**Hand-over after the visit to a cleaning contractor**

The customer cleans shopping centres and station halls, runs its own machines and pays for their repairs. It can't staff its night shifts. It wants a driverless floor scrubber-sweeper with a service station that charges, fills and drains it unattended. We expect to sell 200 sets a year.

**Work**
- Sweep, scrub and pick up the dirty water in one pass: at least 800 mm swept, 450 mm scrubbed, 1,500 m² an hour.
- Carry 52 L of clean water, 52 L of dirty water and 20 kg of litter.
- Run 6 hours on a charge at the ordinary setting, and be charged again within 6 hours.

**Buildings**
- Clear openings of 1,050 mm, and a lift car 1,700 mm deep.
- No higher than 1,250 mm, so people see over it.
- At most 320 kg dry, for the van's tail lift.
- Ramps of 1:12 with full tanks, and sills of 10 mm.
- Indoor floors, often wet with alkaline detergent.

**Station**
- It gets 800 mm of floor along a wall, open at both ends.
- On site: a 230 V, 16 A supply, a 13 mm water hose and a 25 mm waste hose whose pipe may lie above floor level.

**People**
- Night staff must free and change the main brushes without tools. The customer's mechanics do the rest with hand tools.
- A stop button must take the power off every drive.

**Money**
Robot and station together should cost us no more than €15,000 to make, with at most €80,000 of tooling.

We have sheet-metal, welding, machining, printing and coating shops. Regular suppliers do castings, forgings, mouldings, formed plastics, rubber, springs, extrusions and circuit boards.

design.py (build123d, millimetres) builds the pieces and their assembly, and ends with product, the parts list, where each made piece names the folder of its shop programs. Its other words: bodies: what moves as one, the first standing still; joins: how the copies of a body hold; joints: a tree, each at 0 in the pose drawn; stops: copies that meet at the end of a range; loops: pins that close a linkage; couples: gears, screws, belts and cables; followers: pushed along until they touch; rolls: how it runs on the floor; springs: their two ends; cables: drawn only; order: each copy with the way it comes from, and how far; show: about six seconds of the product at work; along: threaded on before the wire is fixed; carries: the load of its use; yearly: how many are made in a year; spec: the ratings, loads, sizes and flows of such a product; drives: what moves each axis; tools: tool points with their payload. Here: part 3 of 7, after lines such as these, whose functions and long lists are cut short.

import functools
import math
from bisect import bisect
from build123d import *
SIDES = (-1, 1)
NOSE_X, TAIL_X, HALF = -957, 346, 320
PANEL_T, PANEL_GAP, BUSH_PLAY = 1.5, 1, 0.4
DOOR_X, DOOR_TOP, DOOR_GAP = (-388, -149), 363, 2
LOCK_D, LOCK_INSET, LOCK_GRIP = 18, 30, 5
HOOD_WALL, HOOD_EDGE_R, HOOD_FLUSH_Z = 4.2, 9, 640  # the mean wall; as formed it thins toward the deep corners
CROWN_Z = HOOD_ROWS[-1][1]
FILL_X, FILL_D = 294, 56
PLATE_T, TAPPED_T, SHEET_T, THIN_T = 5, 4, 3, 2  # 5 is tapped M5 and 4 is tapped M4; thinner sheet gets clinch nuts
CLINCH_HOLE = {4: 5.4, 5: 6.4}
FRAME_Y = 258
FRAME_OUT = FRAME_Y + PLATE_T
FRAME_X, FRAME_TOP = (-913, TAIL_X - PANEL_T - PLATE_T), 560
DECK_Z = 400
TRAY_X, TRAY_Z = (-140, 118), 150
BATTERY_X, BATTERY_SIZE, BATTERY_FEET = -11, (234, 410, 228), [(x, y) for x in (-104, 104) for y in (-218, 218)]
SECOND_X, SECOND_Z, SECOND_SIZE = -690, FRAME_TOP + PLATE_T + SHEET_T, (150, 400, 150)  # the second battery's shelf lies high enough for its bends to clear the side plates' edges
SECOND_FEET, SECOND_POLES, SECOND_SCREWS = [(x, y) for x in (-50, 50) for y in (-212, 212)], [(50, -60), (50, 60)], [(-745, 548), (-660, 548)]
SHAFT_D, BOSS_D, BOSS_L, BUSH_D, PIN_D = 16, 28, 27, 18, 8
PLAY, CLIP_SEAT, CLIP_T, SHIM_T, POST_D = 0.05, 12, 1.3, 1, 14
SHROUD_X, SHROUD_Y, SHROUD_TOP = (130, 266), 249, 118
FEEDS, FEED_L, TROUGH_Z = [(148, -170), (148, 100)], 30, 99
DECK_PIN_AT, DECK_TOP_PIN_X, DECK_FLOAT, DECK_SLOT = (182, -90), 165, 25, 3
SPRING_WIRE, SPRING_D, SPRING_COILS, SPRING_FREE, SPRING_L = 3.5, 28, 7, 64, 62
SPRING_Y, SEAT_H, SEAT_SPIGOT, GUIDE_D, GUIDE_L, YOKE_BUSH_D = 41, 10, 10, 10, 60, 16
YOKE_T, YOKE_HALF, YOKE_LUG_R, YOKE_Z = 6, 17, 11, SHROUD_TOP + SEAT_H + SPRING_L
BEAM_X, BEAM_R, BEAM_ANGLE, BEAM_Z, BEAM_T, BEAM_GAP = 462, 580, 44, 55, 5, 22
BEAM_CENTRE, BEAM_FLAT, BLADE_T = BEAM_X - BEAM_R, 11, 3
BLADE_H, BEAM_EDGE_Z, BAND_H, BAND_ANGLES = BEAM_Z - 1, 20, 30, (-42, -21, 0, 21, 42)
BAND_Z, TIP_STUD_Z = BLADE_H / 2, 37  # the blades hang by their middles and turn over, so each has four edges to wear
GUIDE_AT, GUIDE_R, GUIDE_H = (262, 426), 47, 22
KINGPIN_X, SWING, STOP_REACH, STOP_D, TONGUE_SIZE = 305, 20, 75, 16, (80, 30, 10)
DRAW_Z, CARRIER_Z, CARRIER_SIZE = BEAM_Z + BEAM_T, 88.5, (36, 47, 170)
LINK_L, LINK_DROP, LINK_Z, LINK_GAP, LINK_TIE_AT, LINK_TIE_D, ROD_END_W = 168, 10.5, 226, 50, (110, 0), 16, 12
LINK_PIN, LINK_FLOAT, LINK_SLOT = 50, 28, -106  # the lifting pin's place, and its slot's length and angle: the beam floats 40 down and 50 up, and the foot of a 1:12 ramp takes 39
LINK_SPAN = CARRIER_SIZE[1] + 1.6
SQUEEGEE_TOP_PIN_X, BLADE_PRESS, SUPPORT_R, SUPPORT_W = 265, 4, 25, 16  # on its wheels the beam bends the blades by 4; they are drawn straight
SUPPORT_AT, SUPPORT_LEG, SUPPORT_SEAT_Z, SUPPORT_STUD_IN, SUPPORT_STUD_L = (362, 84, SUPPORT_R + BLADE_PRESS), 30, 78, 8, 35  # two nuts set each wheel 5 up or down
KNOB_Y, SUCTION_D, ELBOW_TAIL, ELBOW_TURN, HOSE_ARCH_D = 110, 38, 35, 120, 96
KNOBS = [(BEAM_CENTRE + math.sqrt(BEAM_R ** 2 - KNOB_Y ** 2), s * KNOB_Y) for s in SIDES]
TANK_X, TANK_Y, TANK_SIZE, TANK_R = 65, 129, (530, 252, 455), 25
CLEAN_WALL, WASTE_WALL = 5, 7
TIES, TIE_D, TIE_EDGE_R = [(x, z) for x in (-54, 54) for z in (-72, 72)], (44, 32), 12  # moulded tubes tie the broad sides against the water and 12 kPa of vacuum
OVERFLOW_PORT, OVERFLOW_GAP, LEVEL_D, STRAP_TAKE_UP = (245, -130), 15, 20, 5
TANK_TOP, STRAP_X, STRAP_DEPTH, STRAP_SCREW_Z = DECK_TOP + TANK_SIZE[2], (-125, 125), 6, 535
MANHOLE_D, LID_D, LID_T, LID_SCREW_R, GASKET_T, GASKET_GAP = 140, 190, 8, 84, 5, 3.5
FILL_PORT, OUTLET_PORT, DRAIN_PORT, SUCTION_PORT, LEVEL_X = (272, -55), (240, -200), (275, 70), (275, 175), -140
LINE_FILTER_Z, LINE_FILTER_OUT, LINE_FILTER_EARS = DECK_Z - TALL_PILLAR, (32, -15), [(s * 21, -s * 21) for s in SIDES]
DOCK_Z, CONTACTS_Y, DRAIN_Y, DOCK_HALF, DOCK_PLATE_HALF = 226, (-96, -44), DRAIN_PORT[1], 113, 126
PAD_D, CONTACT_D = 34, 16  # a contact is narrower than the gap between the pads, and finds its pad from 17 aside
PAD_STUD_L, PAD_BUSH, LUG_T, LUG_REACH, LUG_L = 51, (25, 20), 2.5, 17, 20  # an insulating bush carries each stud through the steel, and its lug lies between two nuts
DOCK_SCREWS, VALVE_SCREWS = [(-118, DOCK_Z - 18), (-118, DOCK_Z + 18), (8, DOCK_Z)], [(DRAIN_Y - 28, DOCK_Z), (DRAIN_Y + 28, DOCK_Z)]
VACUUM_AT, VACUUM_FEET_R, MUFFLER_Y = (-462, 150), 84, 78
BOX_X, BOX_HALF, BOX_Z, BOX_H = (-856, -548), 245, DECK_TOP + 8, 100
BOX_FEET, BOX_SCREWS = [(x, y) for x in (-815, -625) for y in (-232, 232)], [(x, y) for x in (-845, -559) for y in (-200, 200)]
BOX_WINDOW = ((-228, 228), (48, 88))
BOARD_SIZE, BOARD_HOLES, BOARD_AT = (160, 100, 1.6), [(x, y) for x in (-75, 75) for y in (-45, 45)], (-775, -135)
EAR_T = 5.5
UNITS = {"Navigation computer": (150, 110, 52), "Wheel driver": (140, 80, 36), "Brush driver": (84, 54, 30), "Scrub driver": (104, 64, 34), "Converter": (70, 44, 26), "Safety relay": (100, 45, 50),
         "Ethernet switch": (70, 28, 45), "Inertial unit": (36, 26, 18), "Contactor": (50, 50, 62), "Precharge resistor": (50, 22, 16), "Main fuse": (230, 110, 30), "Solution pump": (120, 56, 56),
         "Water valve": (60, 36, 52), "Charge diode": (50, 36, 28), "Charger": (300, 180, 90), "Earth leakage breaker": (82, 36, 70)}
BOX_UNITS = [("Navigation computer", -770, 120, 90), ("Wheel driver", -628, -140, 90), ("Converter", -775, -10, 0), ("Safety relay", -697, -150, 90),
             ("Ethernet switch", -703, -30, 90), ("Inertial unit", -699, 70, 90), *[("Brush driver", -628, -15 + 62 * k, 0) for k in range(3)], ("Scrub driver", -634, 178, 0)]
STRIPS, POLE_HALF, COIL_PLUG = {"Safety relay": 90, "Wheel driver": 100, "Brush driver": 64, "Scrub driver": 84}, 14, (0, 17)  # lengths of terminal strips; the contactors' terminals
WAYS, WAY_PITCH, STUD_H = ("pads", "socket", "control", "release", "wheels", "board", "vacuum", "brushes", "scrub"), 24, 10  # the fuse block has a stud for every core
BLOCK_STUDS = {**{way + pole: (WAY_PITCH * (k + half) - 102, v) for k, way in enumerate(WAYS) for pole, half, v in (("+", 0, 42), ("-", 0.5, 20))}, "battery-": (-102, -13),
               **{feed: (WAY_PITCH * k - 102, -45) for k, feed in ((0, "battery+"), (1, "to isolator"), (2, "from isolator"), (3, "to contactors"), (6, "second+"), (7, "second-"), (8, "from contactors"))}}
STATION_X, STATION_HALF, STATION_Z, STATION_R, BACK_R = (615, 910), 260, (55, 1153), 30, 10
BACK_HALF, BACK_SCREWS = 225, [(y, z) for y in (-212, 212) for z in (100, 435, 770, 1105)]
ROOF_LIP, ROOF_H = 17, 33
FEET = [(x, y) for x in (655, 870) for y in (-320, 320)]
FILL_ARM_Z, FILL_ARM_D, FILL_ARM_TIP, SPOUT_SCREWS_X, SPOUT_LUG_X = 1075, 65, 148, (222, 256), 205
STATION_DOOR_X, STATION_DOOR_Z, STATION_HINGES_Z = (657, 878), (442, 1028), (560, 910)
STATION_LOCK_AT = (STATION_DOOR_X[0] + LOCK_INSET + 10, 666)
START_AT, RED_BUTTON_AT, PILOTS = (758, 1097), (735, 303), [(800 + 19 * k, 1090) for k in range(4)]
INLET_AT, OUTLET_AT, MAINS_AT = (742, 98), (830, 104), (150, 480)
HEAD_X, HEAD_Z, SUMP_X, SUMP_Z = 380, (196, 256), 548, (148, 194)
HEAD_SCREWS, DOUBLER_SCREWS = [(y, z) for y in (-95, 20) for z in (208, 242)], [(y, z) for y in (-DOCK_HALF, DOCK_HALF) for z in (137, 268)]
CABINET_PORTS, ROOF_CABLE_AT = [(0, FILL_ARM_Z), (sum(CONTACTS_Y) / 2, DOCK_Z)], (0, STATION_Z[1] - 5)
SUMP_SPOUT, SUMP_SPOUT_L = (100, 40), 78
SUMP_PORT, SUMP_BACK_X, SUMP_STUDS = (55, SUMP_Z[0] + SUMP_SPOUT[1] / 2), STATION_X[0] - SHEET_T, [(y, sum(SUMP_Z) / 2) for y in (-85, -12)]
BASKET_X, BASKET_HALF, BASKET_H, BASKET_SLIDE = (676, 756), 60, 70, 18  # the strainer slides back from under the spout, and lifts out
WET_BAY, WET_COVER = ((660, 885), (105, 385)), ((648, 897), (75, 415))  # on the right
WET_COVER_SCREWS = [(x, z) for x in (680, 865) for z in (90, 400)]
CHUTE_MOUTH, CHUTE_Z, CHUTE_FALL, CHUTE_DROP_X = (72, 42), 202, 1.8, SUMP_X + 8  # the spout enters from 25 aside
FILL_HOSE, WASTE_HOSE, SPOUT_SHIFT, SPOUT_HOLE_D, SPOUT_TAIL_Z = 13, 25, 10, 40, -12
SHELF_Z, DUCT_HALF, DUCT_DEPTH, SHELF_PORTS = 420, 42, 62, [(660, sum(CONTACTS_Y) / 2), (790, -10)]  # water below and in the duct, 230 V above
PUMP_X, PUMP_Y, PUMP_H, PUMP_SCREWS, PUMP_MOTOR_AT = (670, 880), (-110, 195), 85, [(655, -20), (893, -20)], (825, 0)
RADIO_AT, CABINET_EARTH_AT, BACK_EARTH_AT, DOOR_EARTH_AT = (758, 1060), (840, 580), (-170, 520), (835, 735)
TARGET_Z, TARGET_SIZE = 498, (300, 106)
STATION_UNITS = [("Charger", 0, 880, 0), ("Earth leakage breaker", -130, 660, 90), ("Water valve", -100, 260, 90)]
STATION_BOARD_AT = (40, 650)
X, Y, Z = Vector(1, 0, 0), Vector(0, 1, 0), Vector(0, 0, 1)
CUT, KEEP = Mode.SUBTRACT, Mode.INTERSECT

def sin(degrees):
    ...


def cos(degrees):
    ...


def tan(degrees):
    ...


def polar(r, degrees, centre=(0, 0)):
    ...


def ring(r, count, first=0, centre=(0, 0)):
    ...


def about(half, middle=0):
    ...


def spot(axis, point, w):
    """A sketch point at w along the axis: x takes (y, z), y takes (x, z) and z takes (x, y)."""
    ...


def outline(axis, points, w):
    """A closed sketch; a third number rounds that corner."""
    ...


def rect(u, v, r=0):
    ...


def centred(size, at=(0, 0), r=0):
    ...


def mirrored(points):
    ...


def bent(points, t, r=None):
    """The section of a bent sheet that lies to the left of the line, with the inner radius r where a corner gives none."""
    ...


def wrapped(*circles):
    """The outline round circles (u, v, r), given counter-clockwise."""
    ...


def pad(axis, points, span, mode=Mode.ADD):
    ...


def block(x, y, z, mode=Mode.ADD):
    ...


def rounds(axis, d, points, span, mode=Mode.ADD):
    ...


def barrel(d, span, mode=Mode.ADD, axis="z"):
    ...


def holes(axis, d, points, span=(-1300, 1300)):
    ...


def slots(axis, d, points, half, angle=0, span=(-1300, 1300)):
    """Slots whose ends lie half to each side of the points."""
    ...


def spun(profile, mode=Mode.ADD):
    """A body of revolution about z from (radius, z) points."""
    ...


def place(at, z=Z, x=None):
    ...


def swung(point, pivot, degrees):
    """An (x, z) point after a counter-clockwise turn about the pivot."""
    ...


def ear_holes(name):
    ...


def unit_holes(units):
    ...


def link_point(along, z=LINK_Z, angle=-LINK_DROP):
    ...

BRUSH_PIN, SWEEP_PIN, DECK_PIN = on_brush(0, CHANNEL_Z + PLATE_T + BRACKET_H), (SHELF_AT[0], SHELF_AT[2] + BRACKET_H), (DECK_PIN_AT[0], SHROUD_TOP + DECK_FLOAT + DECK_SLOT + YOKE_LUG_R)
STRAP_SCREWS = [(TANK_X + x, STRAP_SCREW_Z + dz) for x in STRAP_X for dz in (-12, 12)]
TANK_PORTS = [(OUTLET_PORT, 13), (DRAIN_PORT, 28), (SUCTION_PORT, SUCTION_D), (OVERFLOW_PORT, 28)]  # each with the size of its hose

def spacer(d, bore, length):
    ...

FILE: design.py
def make_drip_trough():  # spreads the solution over the roller's whole length
    with BuildPart() as trough:
        pad("y", bent([(0, 0), (21, 0), (21, 11)], PANEL_T), about(SHROUD_Y))
        holes("z", 2, [(11, y) for y in range(-230, 231, 20)])
    return trough.part


def make_feed_stub():
    return spacer(8, 6, FEED_L)


SPRINGS = [(0, s * SPRING_Y) for s in SIDES]


def make_spring_seat():
    r, spigot, top = SPRING_D / 2 + 1, SPRING_D / 2 - SPRING_WIRE - 0.5, SEAT_H + SEAT_SPIGOT
    with BuildPart() as seat:
        spun([(4, 0), (r, 0), (r, SEAT_H), (spigot, SEAT_H), (spigot, top - 1), (spigot - 1, top), (4, top)])
    return seat.part


def make_deck_spring():
    return spacer(SPRING_D, SPRING_D - 2 * SPRING_WIRE, SPRING_L)


def make_deck_yoke():  # the actuator presses it down on the springs, and lifts the deck by the guide screws' heads
    reach = SPRING_Y + SPRING_D / 2
    with BuildPart() as yoke:
        pad("z", mirrored([(-28, 28, 10), (-16, reach, 8), (16, reach, 8), (35, 28, 10)]), (0, YOKE_T))
        pad("z", rect((-18, 26), about(YOKE_HALF), 6), about(10), CUT)
        holes("z", YOKE_BUSH_D, SPRINGS)
    return yoke.part


def make_yoke_lug():  # its slot lets the deck sink into a dip
    rise, foot = YOKE_Z - DECK_PIN[1], -DECK_SLOT - YOKE_LUG_R
    with BuildPart() as lug:
        pad("y", [(-20, rise), (-YOKE_LUG_R, foot, 7), (YOKE_LUG_R, foot, 7), (20, rise)], about(TAPPED_T / 2))
        slots("y", PIN_D + 0.3, [(0, -DECK_SLOT / 2)], DECK_SLOT / 2, 90)
    return lug.part


def make_yoke_bush():
    bore, r, flange = GUIDE_D / 2 + PLAY, YOKE_BUSH_D / 2 + 0.01, SEAT_SPIGOT + GUIDE_L - SPRING_L - YOKE_T
    with BuildPart() as bush:
        spun([(bore, -18), (r - 0.5, -18), (r, -17), (r, 0), (11, 0), (11, flange), (bore, flange)])
    return bush.part


# ================================================================ squeegee

BEAM_IN, BEAM_OUT = BEAM_R - BEAM_GAP / 2 - TAPPED_T, BEAM_R + BEAM_GAP / 2 + TAPPED_T


def beam_tip(r, side=1):
    x, y = polar(BEAM_FLAT, BEAM_ANGLE + 90, polar(r, BEAM_ANGLE, (BEAM_CENTRE, 0)))
    return x, side * y


def beam_section(r, t):
    return bent([beam_tip(r, -1), (BEAM_CENTRE + r / cos(BEAM_ANGLE), 0, r), beam_tip(r)], t)


def on_beam(r, angle, z, way=1):
    return place((*polar(r, angle, (BEAM_CENTRE, 0)), z), (way * cos(angle), way * sin(angle), 0), Z)


def beam_strip(r, t, z, hole, notched=False):
    """A rolled strip from radius r inward, with the holes of the clamp screws."""
    with BuildPart() as strip:
        pad("z", beam_section(r, t), z)
        with Locations(*[on_beam(r, angle, BAND_Z) for angle in BAND_ANGLES]):
            Cylinder(hole / 2, 12, mode=CUT)
        if notched:
            with Locations(*[on_beam(r, 7.5 * k, edge) for k in range(-5, 6) for edge in z]):
                Box(16, 8, 12, mode=CUT)
    return strip.part


def make_beam_front():
    return beam_strip(BEAM_IN + TAPPED_T, TAPPED_T, (BEAM_EDGE_Z, BEAM_Z), 4)


def make_beam_rear():
    return beam_strip(BEAM_OUT, TAPPED_T, (BEAM_EDGE_Z, BEAM_Z), 4)


def make_front_blade():
    return beam_strip(BEAM_IN, BLADE_T, (0, BLADE_H), 4.5, True)


def make_rear_blade():
    return beam_strip(BEAM_OUT + BLADE_T, BLADE_T, (0, BLADE_H), 4.5)


def make_front_band():
    return beam_strip(BEAM_IN - BLADE_T, THIN_T, (BEAM_EDGE_Z, BEAM_EDGE_Z + BAND_H), 4.5)


def make_rear_band():
    return beam_strip(BEAM_OUT + BLADE_T + THIN_T, THIN_T, (BEAM_EDGE_Z, BEAM_EDGE_Z + BAND_H), 4.5)


def make_beam_top():
    inner, outer = BEAM_IN - BLADE_T, BEAM_OUT + BLADE_T
    with BuildPart() as top:
        pad("z", beam_section(outer, outer - inner), (0, BEAM_T))
        rounds("z", 48, [(BEAM_X, 0)], (0, BEAM_T))
        for s in SIDES:
            pad("z", [beam_tip(inner, s), beam_tip(outer, s), (GUIDE_AT[0] + 2, s * (GUIDE_AT[1] + 20), 12), (GUIDE_AT[0] - 20, s * (GUIDE_AT[1] - 2), 12)], (0, BEAM_T))
        holes("z", SUCTION_D - 3, [(BEAM_X, 0)])
        holes("z", 6, [(GUIDE_AT[0], s * GUIDE_AT[1]) for s in SIDES])
    return top.part


def make_beam_end():
    with BuildPart() as end:
        block(about(BEAM_GAP / 2), about(SHEET_T / 2), (BEAM_EDGE_Z, BEAM_Z))
    return end.part


def make_tip_flap():  # it shuts the chamber between the blades' ends, so that all the air comes through the notches
    narrow, wide = BEAM_GAP / 2 - 0.1, BEAM_GAP / 2 + TAPPED_T - 0.1
    half = [(wide, 0), (wide, BEAM_EDGE_Z - 0.1), (narrow, BEAM_EDGE_Z - 0.1), (narrow, BLADE_H)]
    with BuildPart() as rubber:
        pad("y", half + [(-u, z) for u, z in half[::-1]], about(BLADE_T / 2))
        holes("y", 5.5, [(0, TIP_STUD_Z)])
    return rubber.part


def make_suction_elbow():  # it leads the hose off flat, under the station's head
    with BuildPart() as elbow:
        for d, mode in ((SUCTION_D, Mode.ADD), (SUCTION_D - 3, CUT)):
            revolve(Face(Wire.make_circle(d / 2)), Axis((SUCTION_D, 0, 0), Y), 90, mode=mode)
            rounds("x", d, [(0, SUCTION_D)], (SUCTION_D, SUCTION_D + ELBOW_TAIL), mode)
    return elbow.part


def make_star_knob():
    with BuildPart() as knob:
        spun([(0, 22), (4, 22), (4, 0), (9, 0), (9, 13), (20, 15), (20, 26, 3), (0, 26)])
        holes("z", 12, ring(22, 5), (10, 30))
    return knob.part


SWING_STOPS = [(KINGPIN_X + STOP_REACH, -s * ((TONGUE_SIZE[1] + STOP_D) / 2 + STOP_REACH * sin(SWING)) / cos(SWING)) for s in SIDES]


def make_draw_plate():  # the beam's studs lie in open slots under hand knobs, and pull out when a tip snags
    rear = KNOBS[0][0] + 14
    with BuildPart() as plate:
        pad("z", mirrored([(KINGPIN_X - 21, 14, 10), (336, 108, 10), (425, KNOB_Y + 20, 20), (rear, KNOB_Y + 20, 5), (rear, KNOB_Y - 22, 5), (425, 70, 15), (415, 30, 10)]), (0, BEAM_T))
        slots("z", 8.5, [(x + 15, y) for x, y in KNOBS], 15)
        holes("z", BOSS_D + 0.2, [(KINGPIN_X, 0)])
        holes("z", STOP_D + 0.2, SWING_STOPS)
        for s in SIDES:
            pad("z", centred((SUPPORT_LEG + 0.5, TAPPED_T + 0.5), (SUPPORT_AT[0], s * (SUPPORT_AT[1] + (SUPPORT_W + TAPPED_T) / 2))), about(10), CUT)
    return plate.part


def round_bar(d, length):
    with BuildPart() as bar:
        barrel(d, (0, length))
    return bar.part


def make_swing_stop():
    return round_bar(STOP_D, 40)


def make_swing_tongue():
    length, width, height = TONGUE_SIZE
    with BuildPart() as tongue:
        block((0, length), about(width / 2), about(height / 2))
    return tongue.part


def make_support_lug():  # its leg slides in a slot of the draw plate, and two nuts on a stud set its height
    out, top = SUPPORT_W / 2 + TAPPED_T, SUPPORT_SEAT_Z + TAPPED_T - SUPPORT_AT[2]
    with BuildPart() as lug:
        pad("x", bent([(out, -11), (out, top), (-SUPPORT_STUD_IN - 11, top)], TAPPED_T), about(SUPPORT_LEG / 2))
        holes("y", 6.2, [(0, 0)])
        holes("z", 8.5, [(0, -SUPPORT_STUD_IN)])
    return lug.part


def make_support_wheel():
    with BuildPart() as wheel:
        low, high = about(SUPPORT_W / 2 - 0.3)
        spun([(PIN_D / 2 + 0.05, low), (SUPPORT_R, low, 4), (SUPPORT_R, high, 4), (PIN_D / 2 + 0.05, high)])
    return wheel.part


def make_guide_roller():
    with BuildPart() as roller:
        spun([(4.1, 0), (GUIDE_R, 0, 9), (GUIDE_R, GUIDE_H, 9), (7.5, GUIDE_H), (7.5, 15.2), (4.1, 15.2)])
    return roller.part


CARRIER_PINS = [link_point(LINK_L, LINK_Z + k * LINK_GAP)[1] - CARRIER_Z for k in (0, 1)]


def make_squeegee_carrier():
    with BuildPart() as carrier:
        pad("z", centred(CARRIER_SIZE), (0, CARRIER_SIZE[2]))
        holes("y", PIN_D, [(0, z) for z in CARRIER_PINS])
        holes("z", 12, [(0, 0)], (0, 26))
    return carrier.part


def make_squeegee_link():
    slot = [(LINK_PIN, 0), polar(LINK_FLOAT, LINK_SLOT, (LINK_PIN, 0))]
    u, v = slot[1]
    with BuildPart() as link:
        pad("y", rect((-11, LINK_L + 11), about(10), 10), about(PLATE_T / 2))
        pad("y", [(u - 26, 0), (u - 11, v - 11, 9), (u + 10, v - 11, 9), (u + 40, 0)], about(PLATE_T / 2))
        holes("y", PIN_D + 0.2, [(0, 0), (LINK_L, 0)])
        pad("y", wrapped(*[(*p, PIN_D / 2 + 0.15) for p in slot]), about(PLATE_T), CUT)  # the actuator only lifts; the squeegee rides on the floor
    return link.part


def make_link_tie():
    return round_bar(LINK_TIE_D, LINK_SPAN)


def make_pitch_rod():  # the upper link: a turn of its sleeve tilts the beam by 3 degrees, and two lock nuts keep the setting
    eyes, hexagon = [(0, 0), (LINK_L, 0)], ring(6.5 / cos(30), 6, 30)
    with BuildPart() as rod:
        rounds("y", 24, eyes, about(4.5))
        rounds("y", 12, eyes, about(ROD_END_W / 2))
        barrel(8, (10, LINK_L - 10), axis="x")
        for span in ((25, 29), (29.5, LINK_L - 29.5), (LINK_L - 29, LINK_L - 25)):
            pad("x", hexagon, span)
        holes("y", PIN_D, eyes)
    return rod.part

# ================================================================ tanks and water

@functools.cache
def tank_body(wall):
    length, width, height = (size - 2 * wall for size in TANK_SIZE)
    section = lambda x, inset: outline("x", centred((width - 2 * inset, height - 2 * inset), r=TANK_R - wall - inset), x)
    floor, ramp = 15 + wall * tan(12), STRAP_DEPTH / tan(24)
    with BuildPart() as body:
        Box(length, width, height)
        fillet(body.edges(), TANK_R - wall)
        for x in STRAP_X:
            block(about(floor + ramp, x), about(width), about(height), CUT)
            loft([section(x + u, inset) for u, inset in ((-floor - ramp, 0), (-floor, STRAP_DEPTH), (floor, STRAP_DEPTH), (floor + ramp, 0))], ruled=True)
        waist = TIE_D[1] / 2 + wall
        mouth = waist + (TIE_D[0] - TIE_D[1]) / TANK_SIZE[1] * width / 2
        for x, z in TIES:
            cone = [(x + r, y) for r, y in ((0, -width), (2 * mouth - waist, -width), (waist, 0), (2 * mouth - waist, width), (0, width))]
            revolve(outline("z", cone, z), Axis((x, 0, z), Y), mode=CUT)
        fillet(body.edges().filter_by(GeomType.CIRCLE).filter_by(lambda e: e.is_closed and abs(e.radius - mouth) < 0.01), TIE_EDGE_R - wall)
    return body.part


LID_SCREWS = ring(LID_SCREW_R, 4, 45)


def tank(side):
    own = lambda p: (p[0] - TANK_X, p[1] - side * TANK_Y)
    bottom, top = (about(TANK_R + 5, s * TANK_SIZE[2] / 2) for s in SIDES)
    with BuildPart() as shell:
        add(tank_body(0))
        add(tank_body(CLEAN_WALL if side < 0 else WASTE_WALL), mode=CUT)
        holes("z", LEVEL_D, [(LEVEL_X - TANK_X, 0)], top)
        for at, d in TANK_PORTS:
            if at[1] * side > 0:
                holes("z", d, [own(at)], bottom)
        if side < 0:
            holes("z", 44, [own(FILL_PORT)], top)
        else:
            holes("z", MANHOLE_D, [(0, 0)], top)
            holes("z", 6, LID_SCREWS, top)
    return shell.part


def make_clean_tank():
    return tank(-1)


def make_waste_tank():
    return tank(1)


def make_tank_strap():
    top, foot, half = TANK_TOP - STRAP_DEPTH, STRAP_SCREW_Z - 28, FRAME_OUT
    with BuildPart() as strap:
        pad("x", bent([(-half, foot), (-half, top), (half, top), (half, foot)], SHEET_T), about(13))
        slots("y", 5.5, [(0, z) for _, z in STRAP_SCREWS[:2]], STRAP_TAKE_UP, 90)
    return strap.part


def tank_spigot(d, inside):
    with BuildPart() as spigot:
        spun([(d / 2 - 3, -32), (d / 2 - 1, -32), (d / 2, -26), (d / 2 - 0.5, -26), (d / 2 - 0.5, -3), (d / 2 + 8, -3), (d / 2 + 8, 0), (d / 2, 0), (d / 2, inside), (d / 2 - 3, inside)])
    return spigot.part


def make_level_switch():
    with BuildPart() as switch:
        spun([(0, 14), (9, 14), (9, 4), (15, 4), (15, 0), (LEVEL_D / 2, 0), (LEVEL_D / 2, -12), (4, -12), (4, -370), (7.5, -370), (7.5, -400), (0, -400)])
    return switch.part


def lid_ring(bore, t):
    with BuildPart() as disc:
        barrel(LID_D, (0, t))
        holes("z", bore, [(0, 0)])
        holes("z", 5.5, LID_SCREWS)
    return disc.part


def make_lid_gasket():
    return lid_ring(MANHOLE_D + 4, GASKET_T)


def make_tank_lid():
    return lid_ring(44.3, LID_T)


def make_float_valve():
    with BuildPart() as valve:
        barrel(44, (-90, 52))
        barrel(60, (0, 4))
        rounds("x", 38, [(0, 30)], (-55, 0))
        barrel(38, (-87, 48), CUT)
        holes("x", 32, [(0, 30)], (-55, 0))
        for axis in "xy":
            pad(axis, centred((14, 60), (0, -52)), about(30), CUT)
        with Locations((0, 0, -68.5)):
            Sphere(19.5)
    return valve.part


def make_lid_insert():
    with BuildPart() as insert:
        spun([(0, -12), (3.03, -12), (3.03, 0), (2.5, 0), (2.5, -10.5), (0, -10.5)])
    return insert.part


def thumb_screw(length):
    with BuildPart() as screw:
        spun([(0, -length), (2.5, -length), (2.5, 0), (5, 0), (5, 6), (11, 6), (11, 13, 1), (0, 13)])
    return screw.part


def make_funnel_seal():
    with BuildPart() as seal:
        spun([(17.3, -CLEAN_WALL - 5), (23, -CLEAN_WALL - 5), (23, -CLEAN_WALL - 3), (22, -CLEAN_WALL - 3), (22, -3), (26, -3), (26, 0), (17.3, 0)])
    return seal.part


def make_fill_funnel():
    mouth = (FILL_X - FILL_PORT[0], -FILL_PORT[1], CROWN_Z - HOOD_WALL - 8 - TANK_TOP)
    with BuildPart() as funnel:
        barrel(48, (0, 3))
        for wall, mode in ((0, Mode.ADD), (3, CUT)):
            loft([Face(Wire.make_circle(r - wall, Plane(at))) for r, at in ((18, (0, 0, -12)), (18, (0, 0, 6)), (38, (*mouth[:2], mouth[2] - 8)), (38, mouth))], ruled=True, mode=mode)
    return funnel.part


def make_fill_cap():  # the jet parts its slit skin, which shuts again and keeps dust out; the slits aren't drawn
    r, under = FILL_D / 2, -HOOD_WALL - 0.1
    with BuildPart() as cap:
        spun([(0, -8), (r - 1, -8), (r + 0.8, under), (r - 0.05, under), (r - 0.05, 0.05), (r + 4, 0.05), (r + 3, 1.5), (r - 3, 1.5), (r - 4, -6.8), (0, -6.8)])
    return cap.part


def make_line_filter():
    """It hangs under the tank's outlet. A hand from under the tail shuts its cock and unscrews the bowl."""
    reach, z = LINE_FILTER_OUT
    with BuildPart() as body:
        spun([(0, 15), (6.5, 15), (6.5, 0), (19, 0), (19, -30), (23, -30), (23, -42), (21, -42), (21, -90, 8), (0, -90)])
        pad("z", wrapped(*[(*p, 7) for p in LINE_FILTER_EARS]), (-5, 0))
        rounds("x", 13, [(0, z)], (0, reach))
        rounds("x", 10, [(0, z)], (-26, 0))
        pad("x", centred((8, 30), (0, z - 10), 3), (-29, -25))  # the cock's lever
        barrel(36, (-84, -30), CUT)
        barrel(9, (-30, 15), CUT)
        holes("x", 9, [(0, z)], (8, reach))
        holes("z", 7, [(12, 0)], (-30, z))
        holes("z", 5.5, LINE_FILTER_EARS)
    return body.part


def make_vacuum_motor():
    with BuildPart() as motor:
        spun([(0, 8), (48, 8), (48, 80), (72, 86), (72, 146, 10), (19, 150), (19, 176), (16, 176), (16, 130), (0, 130)])
        pad("z", wrapped(*[(*p, 10) for p in ring(VACUUM_FEET_R, 3, 30)]), (0, 5))
        barrel(70, (5, 8))
        rounds("z", 44, [(0, MUFFLER_Y)], (-30, 134))
        holes("z", 38, [(0, MUFFLER_Y)], (-30, 128))
        holes("z", 5.5, ring(VACUUM_FEET_R, 3, 30))
    return motor.part


def make_exhaust_diffuser():  # it slows the damp exhaust under the deck and catches its mist
    with BuildPart() as sock:
        spun([(0, -72), (27, -72, 5), (27, 0), (21.7, 0), (21.7, -66), (0, -66)])
    return sock.part


def make_drain_valve():
    """z runs out through the tail from the flange's face, y is up."""
    inlet = DRAIN_PORT[0] - FRAME_X[1]
    with BuildPart() as valve:
        pad("z", centred((70, 44), r=10), (-8, 0))
        barrel(44, (inlet - 20, -8))
        barrel(22, (0, 62))
        rounds("y", 28, [(0, inlet)], (0, 52))
        block((20, 66), about(22), (-58, -12))
        pad("y", centred((8, 36), (43, -35), 3), (-34, -22))  # hand lever
        barrel(16, (inlet - 11, 62), CUT)
        holes("y", 16, [(0, inlet)], (0, 52))
        holes("z", 5, [(y - DRAIN_Y, 0) for y, _ in VALVE_SCREWS], (-8, 0))
    return valve.part


def make_dock_plate():
    with BuildPart() as plate:
        pad("x", centred((2 * DOCK_PLATE_HALF, 56), (0, DOCK_Z), 4), (0, 10))
        holes("x", 8.5, [(y, DOCK_Z) for y in CONTACTS_Y])
        holes("x", 23, [(DRAIN_Y, DOCK_Z)])
        holes("x", 5.5, DOCK_SCREWS + VALVE_SCREWS)
    return plate.part


def make_charge_pad():
    with BuildPart() as contact:
        spun([(0, -PAD_STUD_L), (3.4, -PAD_STUD_L), (4, 0.6 - PAD_STUD_L), (4, 0), (PAD_D / 2, 0), (PAD_D / 2, 3), (PAD_D / 2 - 1, 4), (0, 4)])
    return contact.part


def make_pad_lug():
    with BuildPart() as lug:
        pad("z", wrapped((0, 0, 8), (LUG_REACH, 0, 5)), (0, LUG_T))
        rounds("z", 9, [(LUG_REACH, 0)], (0, LUG_L))
        barrel(8.4, about(5), CUT)
    return lug.part


# ================================================================ battery and electronics

def battery_box(size, feet, hole, poles):
    length, width, height = size
    with BuildPart() as battery:
        pad("z", centred((length, width), r=6), (0, height))
        for x in (feet[0][0], feet[-1][0]):
            pad("z", centred((24, width + 48), (x, 0), 6), (0, 4))
        rounds("z", 18, poles, (height, height + 8))
        holes("z", hole, feet)
        for s in SIDES:  # lifting handles
            pad("y", bent([(-55, height - 1), (-55, height + 7), (55, height + 7), (55, height - 1)], 3), about(10, s * 110))
            pad("z", centred((100, 70), (0, s * 110), 8), (height - 22, height), CUT)
    return battery.part


def make_battery():
    return battery_box(BATTERY_SIZE, BATTERY_FEET, 6.6, [(x, -170) for x in (-40, 40)])


def make_second_battery():
    return battery_box(SECOND_SIZE, SECOND_FEET, 5.5, SECOND_POLES)


def make_battery_shelf():
    foot, under = SECOND_SCREWS[0][1] - 14, SECOND_Z - SHEET_T
    with BuildPart() as shelf:
        pad("x", bent([(-FRAME_OUT, foot), (-FRAME_OUT, under), (FRAME_OUT, under), (FRAME_OUT, foot)], SHEET_T), about(80, SECOND_X))
        holes("y", 5.5, SECOND_SCREWS)
        holes("z", CLINCH_HOLE[5], [(SECOND_X + x, y) for x, y in SECOND_FEET])
    return shelf.part


def unit(name, shape="box"):
    """A bought unit on its two ears, with its socket on top."""
    length, width, height = UNITS[name]
    with BuildPart() as case:
        pad("z", centred((length + 26, min(width, 20)), r=3), (0, EAR_T))
        if shape == "upright":
            barrel(width, (0, height))
            rounds("z", 12, [(s * POLE_HALF, 0) for s in SIDES], (height, height + 6))
            pad("z", centred((12, 8), COIL_PLUG, 1), (height, height + 6))
        elif shape == "lying":
            block((-length / 2, -length / 6), about(width / 2), (0, height))
            rounds("x", height - 4, [(0, height / 2)], about(length / 2))
        else:
            pad("z", centred((length, width), r=3), (0, height))
        if shape == "finned":
            for k in range(2, int(width / 16)):
                for s in SIDES:
                    block(about(length), about(2, s * 8 * k), (height - 8, height), CUT)
        if shape == "studs":
            rounds("z", 12, BLOCK_STUDS.values(), (height, height + STUD_H))
            pad("z", rect((-88, length / 2 - 5), (-34, 9), 4), (height, height + 16))  # the fuses' cover
        elif shape != "upright":
            pad("z", centred((STRIPS.get(name, min(length / 2, 40)), 14), r=1), (height - 6, height + 6))
        holes("z", 4.5, ear_holes(name))
    return case.part


def panel_unit(depth, knob):
    with BuildPart() as switch:
        pad("z", centred((54, 54), r=6), (0, 5))
        barrel(36, (-depth, 0))
        if knob:
            pad("z", centred((12, 44), r=4), (5, 26))
        else:
            spun([(13, 5), (19, 5), (19, 18), (13, 18)])
    return switch.part


BOARD_STUDS = [swung((BOARD_AT[0] + x, BOARD_AT[1] + y), BOARD_AT, 90) for x, y in BOARD_HOLES]


def make_electronics_tray():
    front, rear = BOX_X
    with BuildPart() as tray:
        pad("y", bent([(front + 20, BOX_H), (front, BOX_H), (front, 0), (rear, 0), (rear, BOX_H), (rear - 20, BOX_H)], THIN_T), about(BOX_HALF))
        holes("z", 5.5, BOX_FEET)
        holes("z", CLINCH_HOLE[4], unit_holes(BOX_UNITS), about(5))
        holes("z", CLINCH_HOLE[4], BOX_SCREWS, about(5, BOX_H))
        holes("z", 4.2, BOARD_STUDS, about(5))
        pad("x", rect(*BOX_WINDOW, 12), (front - 5, rear + 5), CUT)
    return tray.part


def make_electronics_cover():
    half = BOX_HALF + 3
    with BuildPart() as cover:
        pad("x", bent([(-half, 4), (-half, BOX_H), (half, BOX_H), (half, 4)], PANEL_T), BOX_X)
        holes("z", 4.5, BOX_SCREWS)
    return cover.part


def make_control_board():
    with BuildPart() as board:
        pad("z", centred(BOARD_SIZE, r=2), (0, BOARD_SIZE[2]))
        holes("z", 3.2, BOARD_HOLES)
    return board.part


# ================================================================ station

def sump_opening(play):
    return centred([size + 2 * play for size in SUMP_SPOUT], SUMP_PORT, 2 * THIN_T + play)


def make_cabinet():
    front, back = STATION_X
    side, face = about(10, -STATION_HALF), about(10, front)
    with BuildPart() as shell:
        pad("z", bent(mirrored([(back, BACK_HALF - 25), (back, STATION_HALF, BACK_R), (front, STATION_HALF, STATION_R)]), THIN_T), STATION_Z)
        pad("y", rect((STATION_DOOR_X[0] - DOOR_GAP, STATION_DOOR_X[1] + DOOR_GAP), (STATION_DOOR_Z[0] - DOOR_GAP, STATION_DOOR_Z[1] + DOOR_GAP), 5), side, CUT)
        door_hinge_gaps(side)
        holes("y", 22 + BUSH_PLAY, [START_AT, RED_BUTTON_AT], side)
        holes("y", 8 + BUSH_PLAY, PILOTS, side)
        holes("y", 22 + BUSH_PLAY, [INLET_AT], side)
        holes("y", 36 + BUSH_PLAY, [OUTLET_AT], side)
        holes("x", 32, CABINET_PORTS, face)
        pad("x", sump_opening(1), face, CUT)
        pad("y", rect(*WET_BAY, 15), about(10, STATION_HALF), CUT)
        holes("y", CLINCH_HOLE[5], WET_COVER_SCREWS, about(10, STATION_HALF))
        holes("x", 6, [ROOF_CABLE_AT], face)
        holes("x", 5.5, HEAD_SCREWS + SUMP_STUDS + DOUBLER_SCREWS, face)
        holes("x", CLINCH_HOLE[4], BACK_SCREWS, about(10, back))
        holes("y", 22 + BUSH_PLAY, [RADIO_AT], about(10, STATION_HALF))
    return shell.part


STATION_HINGE_X = STATION_DOOR_X[1] + 1


def door_hinge_gaps(span):
    for z in STATION_HINGES_Z:
        pad("y", centred((7, 96), (STATION_HINGE_X, z)), span, CUT)


def make_cabinet_door():
    with BuildPart() as door:
        pad("y", rect(STATION_DOOR_X, STATION_DOOR_Z, 3), (0, THIN_T))
        door_hinge_gaps(about(5))
        holes("y", LOCK_D + BUSH_PLAY, [STATION_LOCK_AT])
    return door.part


STATION_STUDS = [(STATION_BOARD_AT[0] + u, STATION_BOARD_AT[1] + v) for u, v in BOARD_HOLES]


def make_cabinet_back():
    with BuildPart() as back:
        pad("x", rect(about(BACK_HALF), (STATION_Z[0] + 2, STATION_Z[1] - 4), 4), (0, THIN_T))
        holes("x", 4.5, BACK_SCREWS)
        holes("x", CLINCH_HOLE[4], unit_holes(STATION_UNITS))
        holes("x", 4.2, STATION_STUDS)
        holes("x", 20 + BUSH_PLAY, [MAINS_AT])
        for z in range(1020, 1090, 14):
            for y in (-90, 0, 90):
                pad("x", centred((70, 6), (y, z), 3), about(5), CUT)
    return back.part


def make_wet_bay_cover():  # it comes off by hand, for the strainer, the pump and the fill valve
    with BuildPart() as cover:
        pad("y", rect(*WET_COVER, 8), (0, THIN_T))
        holes("y", 6, WET_COVER_SCREWS)
    return cover.part


def make_station_base():
    front, back = STATION_X
    reach = FEET[1][1] + 22
    with BuildPart() as base:
        pad("z", rect((front, back), about(reach), 15), (-5, 0))
        holes("z", 10, FEET)
        holes("z", 12, [((front + back) / 2, s * BACK_HALF) for s in SIDES])  # for two M10 floor studs with a nut on each side, which are set on site
        holes("z", 5, PUMP_SCREWS)
        pad("z", rect((front + 50, back - 50), about(190), 20), about(10), CUT)
    return base.part


def make_cabinet_shelf():
    front, half = STATION_X[0] + THIN_T, STATION_HALF - THIN_T
    with BuildPart() as shelf:
        pad("z", mirrored([(STATION_X[1] - 6, half, BACK_R), (front, half, STATION_R - THIN_T), (front, DUCT_HALF - 4), (front + DUCT_DEPTH - 4, DUCT_HALF - 4, 4)]), (0, PANEL_T))
        holes("z", 32, SHELF_PORTS)
    return shelf.part


def make_hose_duct():
    front = STATION_X[0] + THIN_T
    with BuildPart() as duct:
        pad("z", bent(mirrored([(front, -DUCT_HALF), (front + DUCT_DEPTH, -DUCT_HALF)]), PANEL_T), (SHELF_Z + PANEL_T, FILL_ARM_Z + 55))
        block((0, front + PLATE_T), about(DUCT_HALF), (FILL_ARM_Z - 76, STATION_Z[1]), CUT)
    return duct.part


def make_drain_pump():
    """A tank with the pump on top, a well for the strainer under the sump's spout, and the outlet in line with the cabinet's fitting."""
    low = STATION_Z[0]
    top = low + PUMP_H
    with BuildPart() as pump:
        pad("z", rect(PUMP_X, PUMP_Y, 15), (low, top))
        pad("z", rect((PUMP_SCREWS[0][0] - 9, PUMP_SCREWS[1][0] + 9), about(15, PUMP_SCREWS[0][1]), 5), (low, low + EAR_T))
        rounds("z", 80, [PUMP_MOTOR_AT], (top, top + 100))
        rounds("y", WASTE_HOSE, [OUTLET_AT], (PUMP_Y[0] - 30, PUMP_Y[0]))
        pad("z", rect((PUMP_X[0] + 3, PUMP_X[1] - 3), (PUMP_Y[0] + 3, PUMP_Y[1] - 3), 12), (low + 3, top - 3), CUT)
        pad("z", rect((BASKET_X[0] - 0.5, BASKET_X[1] + BASKET_SLIDE), about(BASKET_HALF + 0.5, SUMP_PORT[0]), 5), (top - 4, top), CUT)
        holes("y", WASTE_HOSE - 4, [OUTLET_AT], (PUMP_Y[0] - 30, PUMP_Y[0] + 4))
        holes("z", 5.5, PUMP_SCREWS)
    return pump.part


def make_strainer_basket():  # if it blinds, its low back lets the water over into the tank; its mesh is drawn as a few holes
    front, rear = BASKET_X
    with BuildPart() as basket:
        pad("z", rect(BASKET_X, about(BASKET_HALF), 5), (-BASKET_H, 2))
        pad("z", rect((front + 5, rear - 5), about(BASKET_HALF + 8), 3), (0, 2))
        pad("x", bent([(-BASKET_HALF - 3, 2), (-BASKET_HALF - 3, 35, 10), (BASKET_HALF + 3, 35, 10), (BASKET_HALF + 3, 2)], 2), (rear - 30, rear - 18))
        pad("z", rect((front + 1.5, rear - 1.5), about(BASKET_HALF - 1.5), 3.5), (1.5 - BASKET_H, 2), CUT)
        block((rear - 2, rear), about(BASKET_HALF - 8), (-20, 2), CUT)
        holes("z", 6, [(front + 10 + 20 * i, 20 * k) for i in range(4) for k in range(-2, 3)], (-BASKET_H, 0))
    return basket.part


def roof_outline(inset):
    return rect((STATION_X[0] - ROOF_LIP + inset, STATION_X[1] + ROOF_LIP - inset), about(STATION_HALF + ROOF_LIP - inset), STATION_R - inset)


def make_roof_plate():
    with BuildPart() as plate:
        pad("z", roof_outline(THIN_T), (0, THIN_T))
    return plate.part


def make_roof_band():
    front_left, back_left, back_right, front_right = roof_outline(0)
    with BuildPart() as band:
        pad("z", bent([(back_left[0], 0.5), back_right, front_right, front_left, back_left, (back_left[0], -0.5)], THIN_T), (0, ROOF_H))
    return band.part


def make_roof_light():
    with BuildPart() as light:
        pad("z", centred((11, 440), r=2), (-8, 0))
    return light.part


def make_fill_arm():
    with BuildPart() as arm:
        barrel(FILL_ARM_D, (FILL_ARM_TIP, STATION_X[0]), axis="x")
        barrel(FILL_ARM_D - 4, (FILL_ARM_TIP, STATION_X[0]), CUT, "x")
        holes("z", SPOUT_HOLE_D, [(FILL_X + SPOUT_SHIFT, 0)], (-50, 0))
        holes("z", 3.4, [(x, 0) for x in SPOUT_SCREWS_X], (-50, 0))
    return arm.part


def make_arm_cap():
    plug = FILL_ARM_D / 2 - 2.05
    with BuildPart() as cap:
        spun([(0, -12), (plug - 1, -12), (plug, -11), (plug, 0), (FILL_ARM_D / 2 + 0.5, 0), (FILL_ARM_D / 2 + 0.5, 10, 5), (0, 10)])
    return cap.part


def make_fill_spout():
    """The hose is drawn out through the arm's hole and clipped onto the tail; then both go in, and the saddle covers the hole."""
    under, middle, r = -FILL_ARM_D / 2, FILL_X + SPOUT_SHIFT, FILL_HOSE / 2
    with BuildPart() as spout:
        pad("z", rect((SPOUT_LUG_X - 10, FILL_X), about(12), 8), (under - 6, under + 4))
        rounds("z", 14, [(SPOUT_LUG_X, 0)], (under - 13, under))
        revolve(outline("y", [(middle + u, under + z) for u, z in ((0, -16), (18, -16), (26, -4), (26, 9), (0, 9))], 0), Axis((middle, 0, 0), Z))
        barrel(FILL_ARM_D + 0.1, (0, STATION_X[0]), CUT, "x")
        rounds("z", FILL_HOSE + 2, [(FILL_X, 0)], (under - 2, SPOUT_TAIL_Z + r + 2))
        tail = [(0, 0), (0, r - 0.5), (20, r - 0.5), (20, r + 0.3), (27, r - 1), (27, 0)]
        revolve(outline("y", [(FILL_X + u, SPOUT_TAIL_Z + v) for u, v in tail], 0), Axis((0, 0, SPOUT_TAIL_Z), X))
        holes("z", 9, [(FILL_X, 0)], (under - 20, SPOUT_TAIL_Z + 5))
        holes("x", 8, [(0, SPOUT_TAIL_Z)], (FILL_X, FILL_X + 30))
        holes("z", 4.5, [(x, 0) for x in SPOUT_SCREWS_X])
    return spout.part


def make_head_cover():
    low, high = HEAD_Z
    with BuildPart() as cover:
        pad("x", bent([(DOCK_HALF, low), (DOCK_HALF, high), (-DOCK_HALF, high), (-DOCK_HALF, low)], THIN_T), (HEAD_X, STATION_X[0]))
    return cover.part


def head_plate(t):
    with BuildPart() as plate:
        pad("x", rect(about(DOCK_HALF - THIN_T), (HEAD_Z[0], HEAD_Z[1] - THIN_T), 2.5), (0, t))
    return plate.part


def make_head_back():
    with BuildPart() as back:
        add(head_plate(PLATE_T))
        holes("x", 5, HEAD_SCREWS)
        holes("x", 40, CABINET_PORTS[1:])
    return back.part


def make_head_face():
    with BuildPart() as face:
        add(head_plate(PLATE_T))
        holes("x", 20 + BUSH_PLAY, [(y, DOCK_Z) for y in CONTACTS_Y])
        pad("x", centred(CHUTE_MOUTH, (DRAIN_Y, DOCK_Z + 1), 6), about(10), CUT)
    return face.part


def make_drain_chute():  # it falls from behind the mouth's lip to the sump, and its sides run on to the head's back against splashes
    half, high = CHUTE_MOUTH[0] / 2 + 2.5, HEAD_Z[1] - CHUTE_Z - 5
    length = (STATION_X[0] - HEAD_X - 2 * PLATE_T) / cos(CHUTE_FALL)
    with BuildPart() as chute:
        pad("x", bent([(-half, high), (-half, 0), (half, 0), (half, high)], PANEL_T), (-5, length + 5))
        pad("y", [(x - z * tan(CHUTE_FALL), z) for x, z in ((0, -1), (length, -1), (length, high + 1), (0, high + 1))], about(half + 1), KEEP)
        block((CHUTE_DROP_X - HEAD_X - PLATE_T, length + 5), about(half), (0, 6), CUT)
    return chute.part


def make_dock_contact():
    with BuildPart() as contact:
        spun([(0, -50), (10, -50), (10, 0), (15, 0), (15, 6), (6, 6), (6, 14), (CONTACT_D / 2, 14), (CONTACT_D / 2, HEAD_X - TAIL_X - 14, 1), (0, HEAD_X - TAIL_X - 14)])
    return contact.part


def make_dock_doubler():
    with BuildPart() as doubler:
        pad("x", rect(about(DOCK_HALF + 14), (123, 282), 6), (0, PLATE_T))
        holes("x", 5, DOUBLER_SCREWS)
        holes("x", 5.5, HEAD_SCREWS + SUMP_STUDS)
        pad("x", sump_opening(3), about(10), CUT)
        holes("x", 40, CABINET_PORTS[1:])
    return doubler.part


def make_arm_doubler():
    with BuildPart() as doubler:
        pad("x", rect(about(150), (FILL_ARM_Z - 75, FILL_ARM_Z + 57), 10), (0, PLATE_T))
        holes("x", 40, CABINET_PORTS[:1])
    return doubler.part


def make_sump_back():
    with BuildPart() as back:
        block((0, SHEET_T), about(DOCK_HALF), (SUMP_Z[0] - 5, SUMP_Z[1]))
        pad("x", sump_opening(0.1), about(10), CUT)
    return back.part


def make_sump_wall():
    with BuildPart() as wall:
        pad("z", bent(mirrored([(SUMP_BACK_X, DOCK_HALF), (SUMP_X, DOCK_HALF, 18)]), THIN_T), SUMP_Z)
    return wall.part


def make_sump_floor():
    with BuildPart() as floor:
        pad("z", mirrored([(SUMP_BACK_X, DOCK_HALF - THIN_T), (SUMP_X + THIN_T, DOCK_HALF - THIN_T, 18 - THIN_T)]), (0, THIN_T))
    return floor.part


def make_sump_spigot():
    with BuildPart() as spout:
        for play, mode in ((0, Mode.ADD), (-THIN_T, CUT)):
            pad("x", sump_opening(play), (0, SUMP_SPOUT_L), mode)
    return spout.part


def make_docking_target():
    with BuildPart() as target:
        pad("x", centred(TARGET_SIZE, r=4), (-5, 0))
    return target.part


FITTING_TAIL = 48


def pipe_fitting(hole, flange, length, hose):
    r, tail, bore = hole / 2, hose / 2, hose / 2 - 2
    with BuildPart() as fitting:
        spun([(bore, -FITTING_TAIL), (tail - 1, -FITTING_TAIL), (tail + 0.3, 7 - FITTING_TAIL), (tail - 0.5, 7 - FITTING_TAIL), (tail - 0.5, -20),  # the tail inside the cabinet
              (r, -20), (r, 0), (flange / 2, 0), (flange / 2, 10, 3), (r + 5, 10), (r + 5, length - 14), (r + 8, length - 14), (r + 8, length, 2), (r - 4, length), (r - 4, -10), (bore, -14)])
    return fitting.part


def panel_nut(d):
    with BuildPart() as nut:
        pad("z", ring((d / 2 + 2.5) / cos(30), 6), (0, 4))
        barrel(d, (0, 4), CUT)
    return nut.part


def make_pilot_lamp():
    with BuildPart() as lamp:
        spun([(0, -18), (4, -18), (4, 0), (5, 0), (5, 2, 1), (0, 2)])
    return lamp.part


def make_station_radio():
    with BuildPart() as radio:
        spun([(0, -20), (11, -20), (11, 0), (24, 0), (24, 12, 8), (0, 12)])
    return radio.part


def make_earth_stud():
    with BuildPart() as stud:
        spun([(0, 0), (7, 0), (7, 2), (3, 2), (3, 14), (0, 14)])
    return stud.part


def make_cable_gland():
    with BuildPart() as gland:
        spun([(5, -10), (10, -10), (10, 0), (13, 0), (13, 18, 4), (5, 18)])
    return gland.part


def make_levelling_foot():
    with BuildPart() as foot:
        spun([(0, 6), (42, 6), (42, 9), (30, 12), (10, 36), (8, 42), (5, 42), (5, 122), (0, 122)])
    return foot.part


def make_foot_pad():
    with BuildPart() as rubber:
        spun([(0, 0), (39, 0), (41, 6), (0, 6)])
    return rubber.part


# ================================================================ standard parts

HEADS = {"ISO7380": {3: (5.7, 1.65), 4: (7.6, 2.2), 5: (9.5, 2.75), 6: (10.5, 3.3), 8: (14, 4.4)}, "ISO4762": {3: (5.5, 3), 5: (8.5, 5), 6: (10, 6), 8: (13, 8)}, "TAPPING": {4.2: (8, 3.5)}}
KEYS = {3: 2, 4: 2.5, 4.2: 2.5, 5: 3, 6: 4, 8: 5}
WASHERS = {4: (9, 0.8), 5: (10, 1), 8: (16, 1.6)}
NUTS = {"ISO7040": {5: (8, 4.7, 6.2), 6: (10, 5.2, 7), 8: (13, 6.8, 9.2)}, "ISO4032": {6: (10, 5.2, 5.2), 8: (13, 6.8, 6.8), 10: (16, 8.4, 8.4)}}
CLIPS = {6: (12, 0.7), CLIP_SEAT: (23, CLIP_T)}


def standard(name):
    kind, size = name.split()
    d, length = [*map(float, size.lstrip("M").split("x")), 0][:2]
    with BuildPart() as part:
        if kind in HEADS:
            across, high = HEADS[kind][d]
            crown = [(across / 2, high, 0.5)] if kind == "ISO4762" else [(across / 2, 0.2 * high), (0.4 * across, 0.65 * high), (0.24 * across, high)]
            spun([(0, -length), (d / 2 - 0.5, -length), (d / 2, 0.5 - length), (d / 2, 0), (across / 2, 0), *crown, (0, high)])
            pad("z", ring(KEYS[d] / 2 / cos(30), 6), (0.4 * high, high), CUT)
        elif kind == "ISO4026":
            barrel(d, (-length, 0))
            pad("z", ring(d / 4 / cos(30), 6), (-2, 0), CUT)
        elif kind in NUTS:
            flats, high, collar = NUTS[kind][d]
            pad("z", ring(flats / 2 / cos(30), 6), (0, high))
            barrel(flats - 1, (0, collar))
            barrel(d, (0, collar), CUT)
        elif kind == "DIN6799":
            across, t = CLIPS[d]
            spun(rect((d / 2, across / 2), (0, t)))
            block((0, across), about(0.44 * d), (0, t), CUT)
        elif kind == "ISO7089":
            across, t = WASHERS[d]
            spun(rect((d / 2 + 0.15, across / 2), (0, t)))
        elif kind == "CLINCH":
            shank, body = CLINCH_HOLE[d] / 2, {4: 7.9, 5: 8.7}[d] / 2
            spun([(d / 2, -0.9), (shank, -0.9), (shank, 0), (body, 0), (body, 2), (d / 2, 2)])
        elif kind == "STANDOFF":
            spun(rect((d / 2, 2.1), (0, length)))
        else:
            barrel(d, (0, length))
    return part.part


def shoulder_screw(d, length, thread, reach):  # ISO 7379
    with BuildPart() as screw:
        r = (d - PLAY) / 2
        spun([(0, -length - reach), (thread / 2, -length - reach), (thread / 2, -length), (r, -length), (r, 0), (0.75 * d + 0.5, 0), (0.75 * d + 0.5, 0.68 * d, 0.5), (0, 0.68 * d)])
        pad("z", ring(d / 4 / cos(30), 6), (0.25 * d, d), CUT)
    return screw.part


# ================================================================ pieces and their places

PIECES, PLACES, BODIES, JOINS = {}, {}, {"frame": []}, []
STEEL, SHEET_STEEL, STAINLESS, ALUMINIUM = "mild steel S235", "steel DC01", "stainless steel 304", "aluminium 6061-T6"
DARK, LIGHT, WHITE, BLACK, FRAME_PAINT, DECK_GREY = "#3a3a3a paint", "#c4c3bf paint", "#cfcfd1 paint", "black plastic", "#202020 paint", "#5a5a5a paint"
HERE = Location()


def listed(name, entry, body, places):
    places = places if isinstance(places, list) else [places]
    PIECES[name], PLACES[name] = entry, places
    for k, owner in enumerate(body if isinstance(body, list) else [body] * len(places), 1):
        BODIES.setdefault(owner, []).append(f"{name}-{k}")


def made(name, material, finish, body, places=HERE, **words):
    listed(name, {"folder": name.lower().replace(" ", "_"), "material": material, "finish": finish, **words}, body, places)


def bought(name, what, finish, grams, body, places, material=None, **words):
    listed(name, {"bought": what, "finish": finish, "grams": grams, **({"material": material} if material else {}), **words}, body, places)


def stock(name, what, body, places, finish="stainless steel"):
    listed(name, {"bought": what, "finish": finish}, body, places)


def names(*given):
    return [c for name in given for c in ([f"{name}-{k + 1}" for k in range(len(PLACES[name]))] if name in PLACES else [name])]


def join(how, first, *others):
    JOINS.extend([a, b, how] for a in names(first) for b in names(*others))


def pair(how, first, second):
    JOINS.extend([a, b, how] for a, b in zip(names(first), names(second)))


def threads(d, points, low, high, male=False, pitch=None):
    return [{"male": male, "d": d, "pitch": pitch or {4: 0.7, 5: 0.8, 6: 1, 8: 1.25, 10: 1.5, 12: 1.75}.get(d, 1.5), "from": [u, v, low], "to": [u, v, high]} for u, v in points]


def facing(axis, points, w, way):
    """Places at these sketch points with z along the axis, or against it."""
    return [place(spot(axis, p, w), spot(axis, (0, 0), way)) for p in points]


def both_sides(points, y, way=1):
    return [at for s in SIDES for at in facing("y", points, s * y, s * way)]


def within(places, points, z, flip=False):
    return [at * Pos(u, v, z) * Rot(180 * flip, 0, 0) for at in places for u, v in points]


def upright(point, y, way):
    """On a plate across y: z points along way and y up."""
    return place(spot("y", point, y), Y * way, -X * way)


def each(bodies, count):
    return [body for body in bodies for _ in range(count)]


PANEL_NUTS = {}


def panel_mounted(name, d, bodies, walls, length=None):
    """The nuts that draw a threaded bush against its panel."""
    if length:
        PIECES[name]["threads"] = threads(d, ONE, -length, 0, True)
    PANEL_NUTS.setdefault(d, []).extend((copy, body, at * Pos(0, 0, -wall) * Rot(180, 0, 0)) for copy, body, at, wall in zip(names(name), bodies, PLACES[name], walls))


CLINCH_NUTS = {}


def clinched(sheet, d, screws, grip):
    """The nuts that are pressed into the back of a thin sheet for the screws at these places."""
    CLINCH_NUTS.setdefault(d, []).extend((sheet, at) for at in within(screws, ONE, -grip, True))

def unit_places(units, name, axis, w, way):
    return [place(spot(axis, (u, v), w), spot(axis, (0, 0), way), spot(axis, (cos(angle), sin(angle)), 0)) for kind, u, v, angle in units if kind == name]


ONE = [(0, 0)]
LEFT_RIGHT = ["left", "right"]

# Every screw that goes into tapped metal on the robot is set with medium thread lock

# Chassis: one weldment
made("Left side plate", STEEL, FRAME_PAINT, "frame", Pos(0, -FRAME_OUT, 0))
made("Right side plate", STEEL, FRAME_PAINT, "frame", Pos(0, FRAME_Y, 0))
SIDE_PLATES = ["Left side plate", "Right side plate"]
made("Main deck", STEEL, FRAME_PAINT, "frame", Pos(0, 0, DECK_Z))
made("Battery tray", STEEL, FRAME_PAINT, "frame")
made("Tray wall", STEEL, FRAME_PAINT, "frame", Pos(TRAY_X[1], 0, 0))
made("Tail plate", STEEL, FRAME_PAINT, "frame", Pos(FRAME_X[1], 0, 0))
made("Nose bracket", STEEL, FRAME_PAINT, "frame")
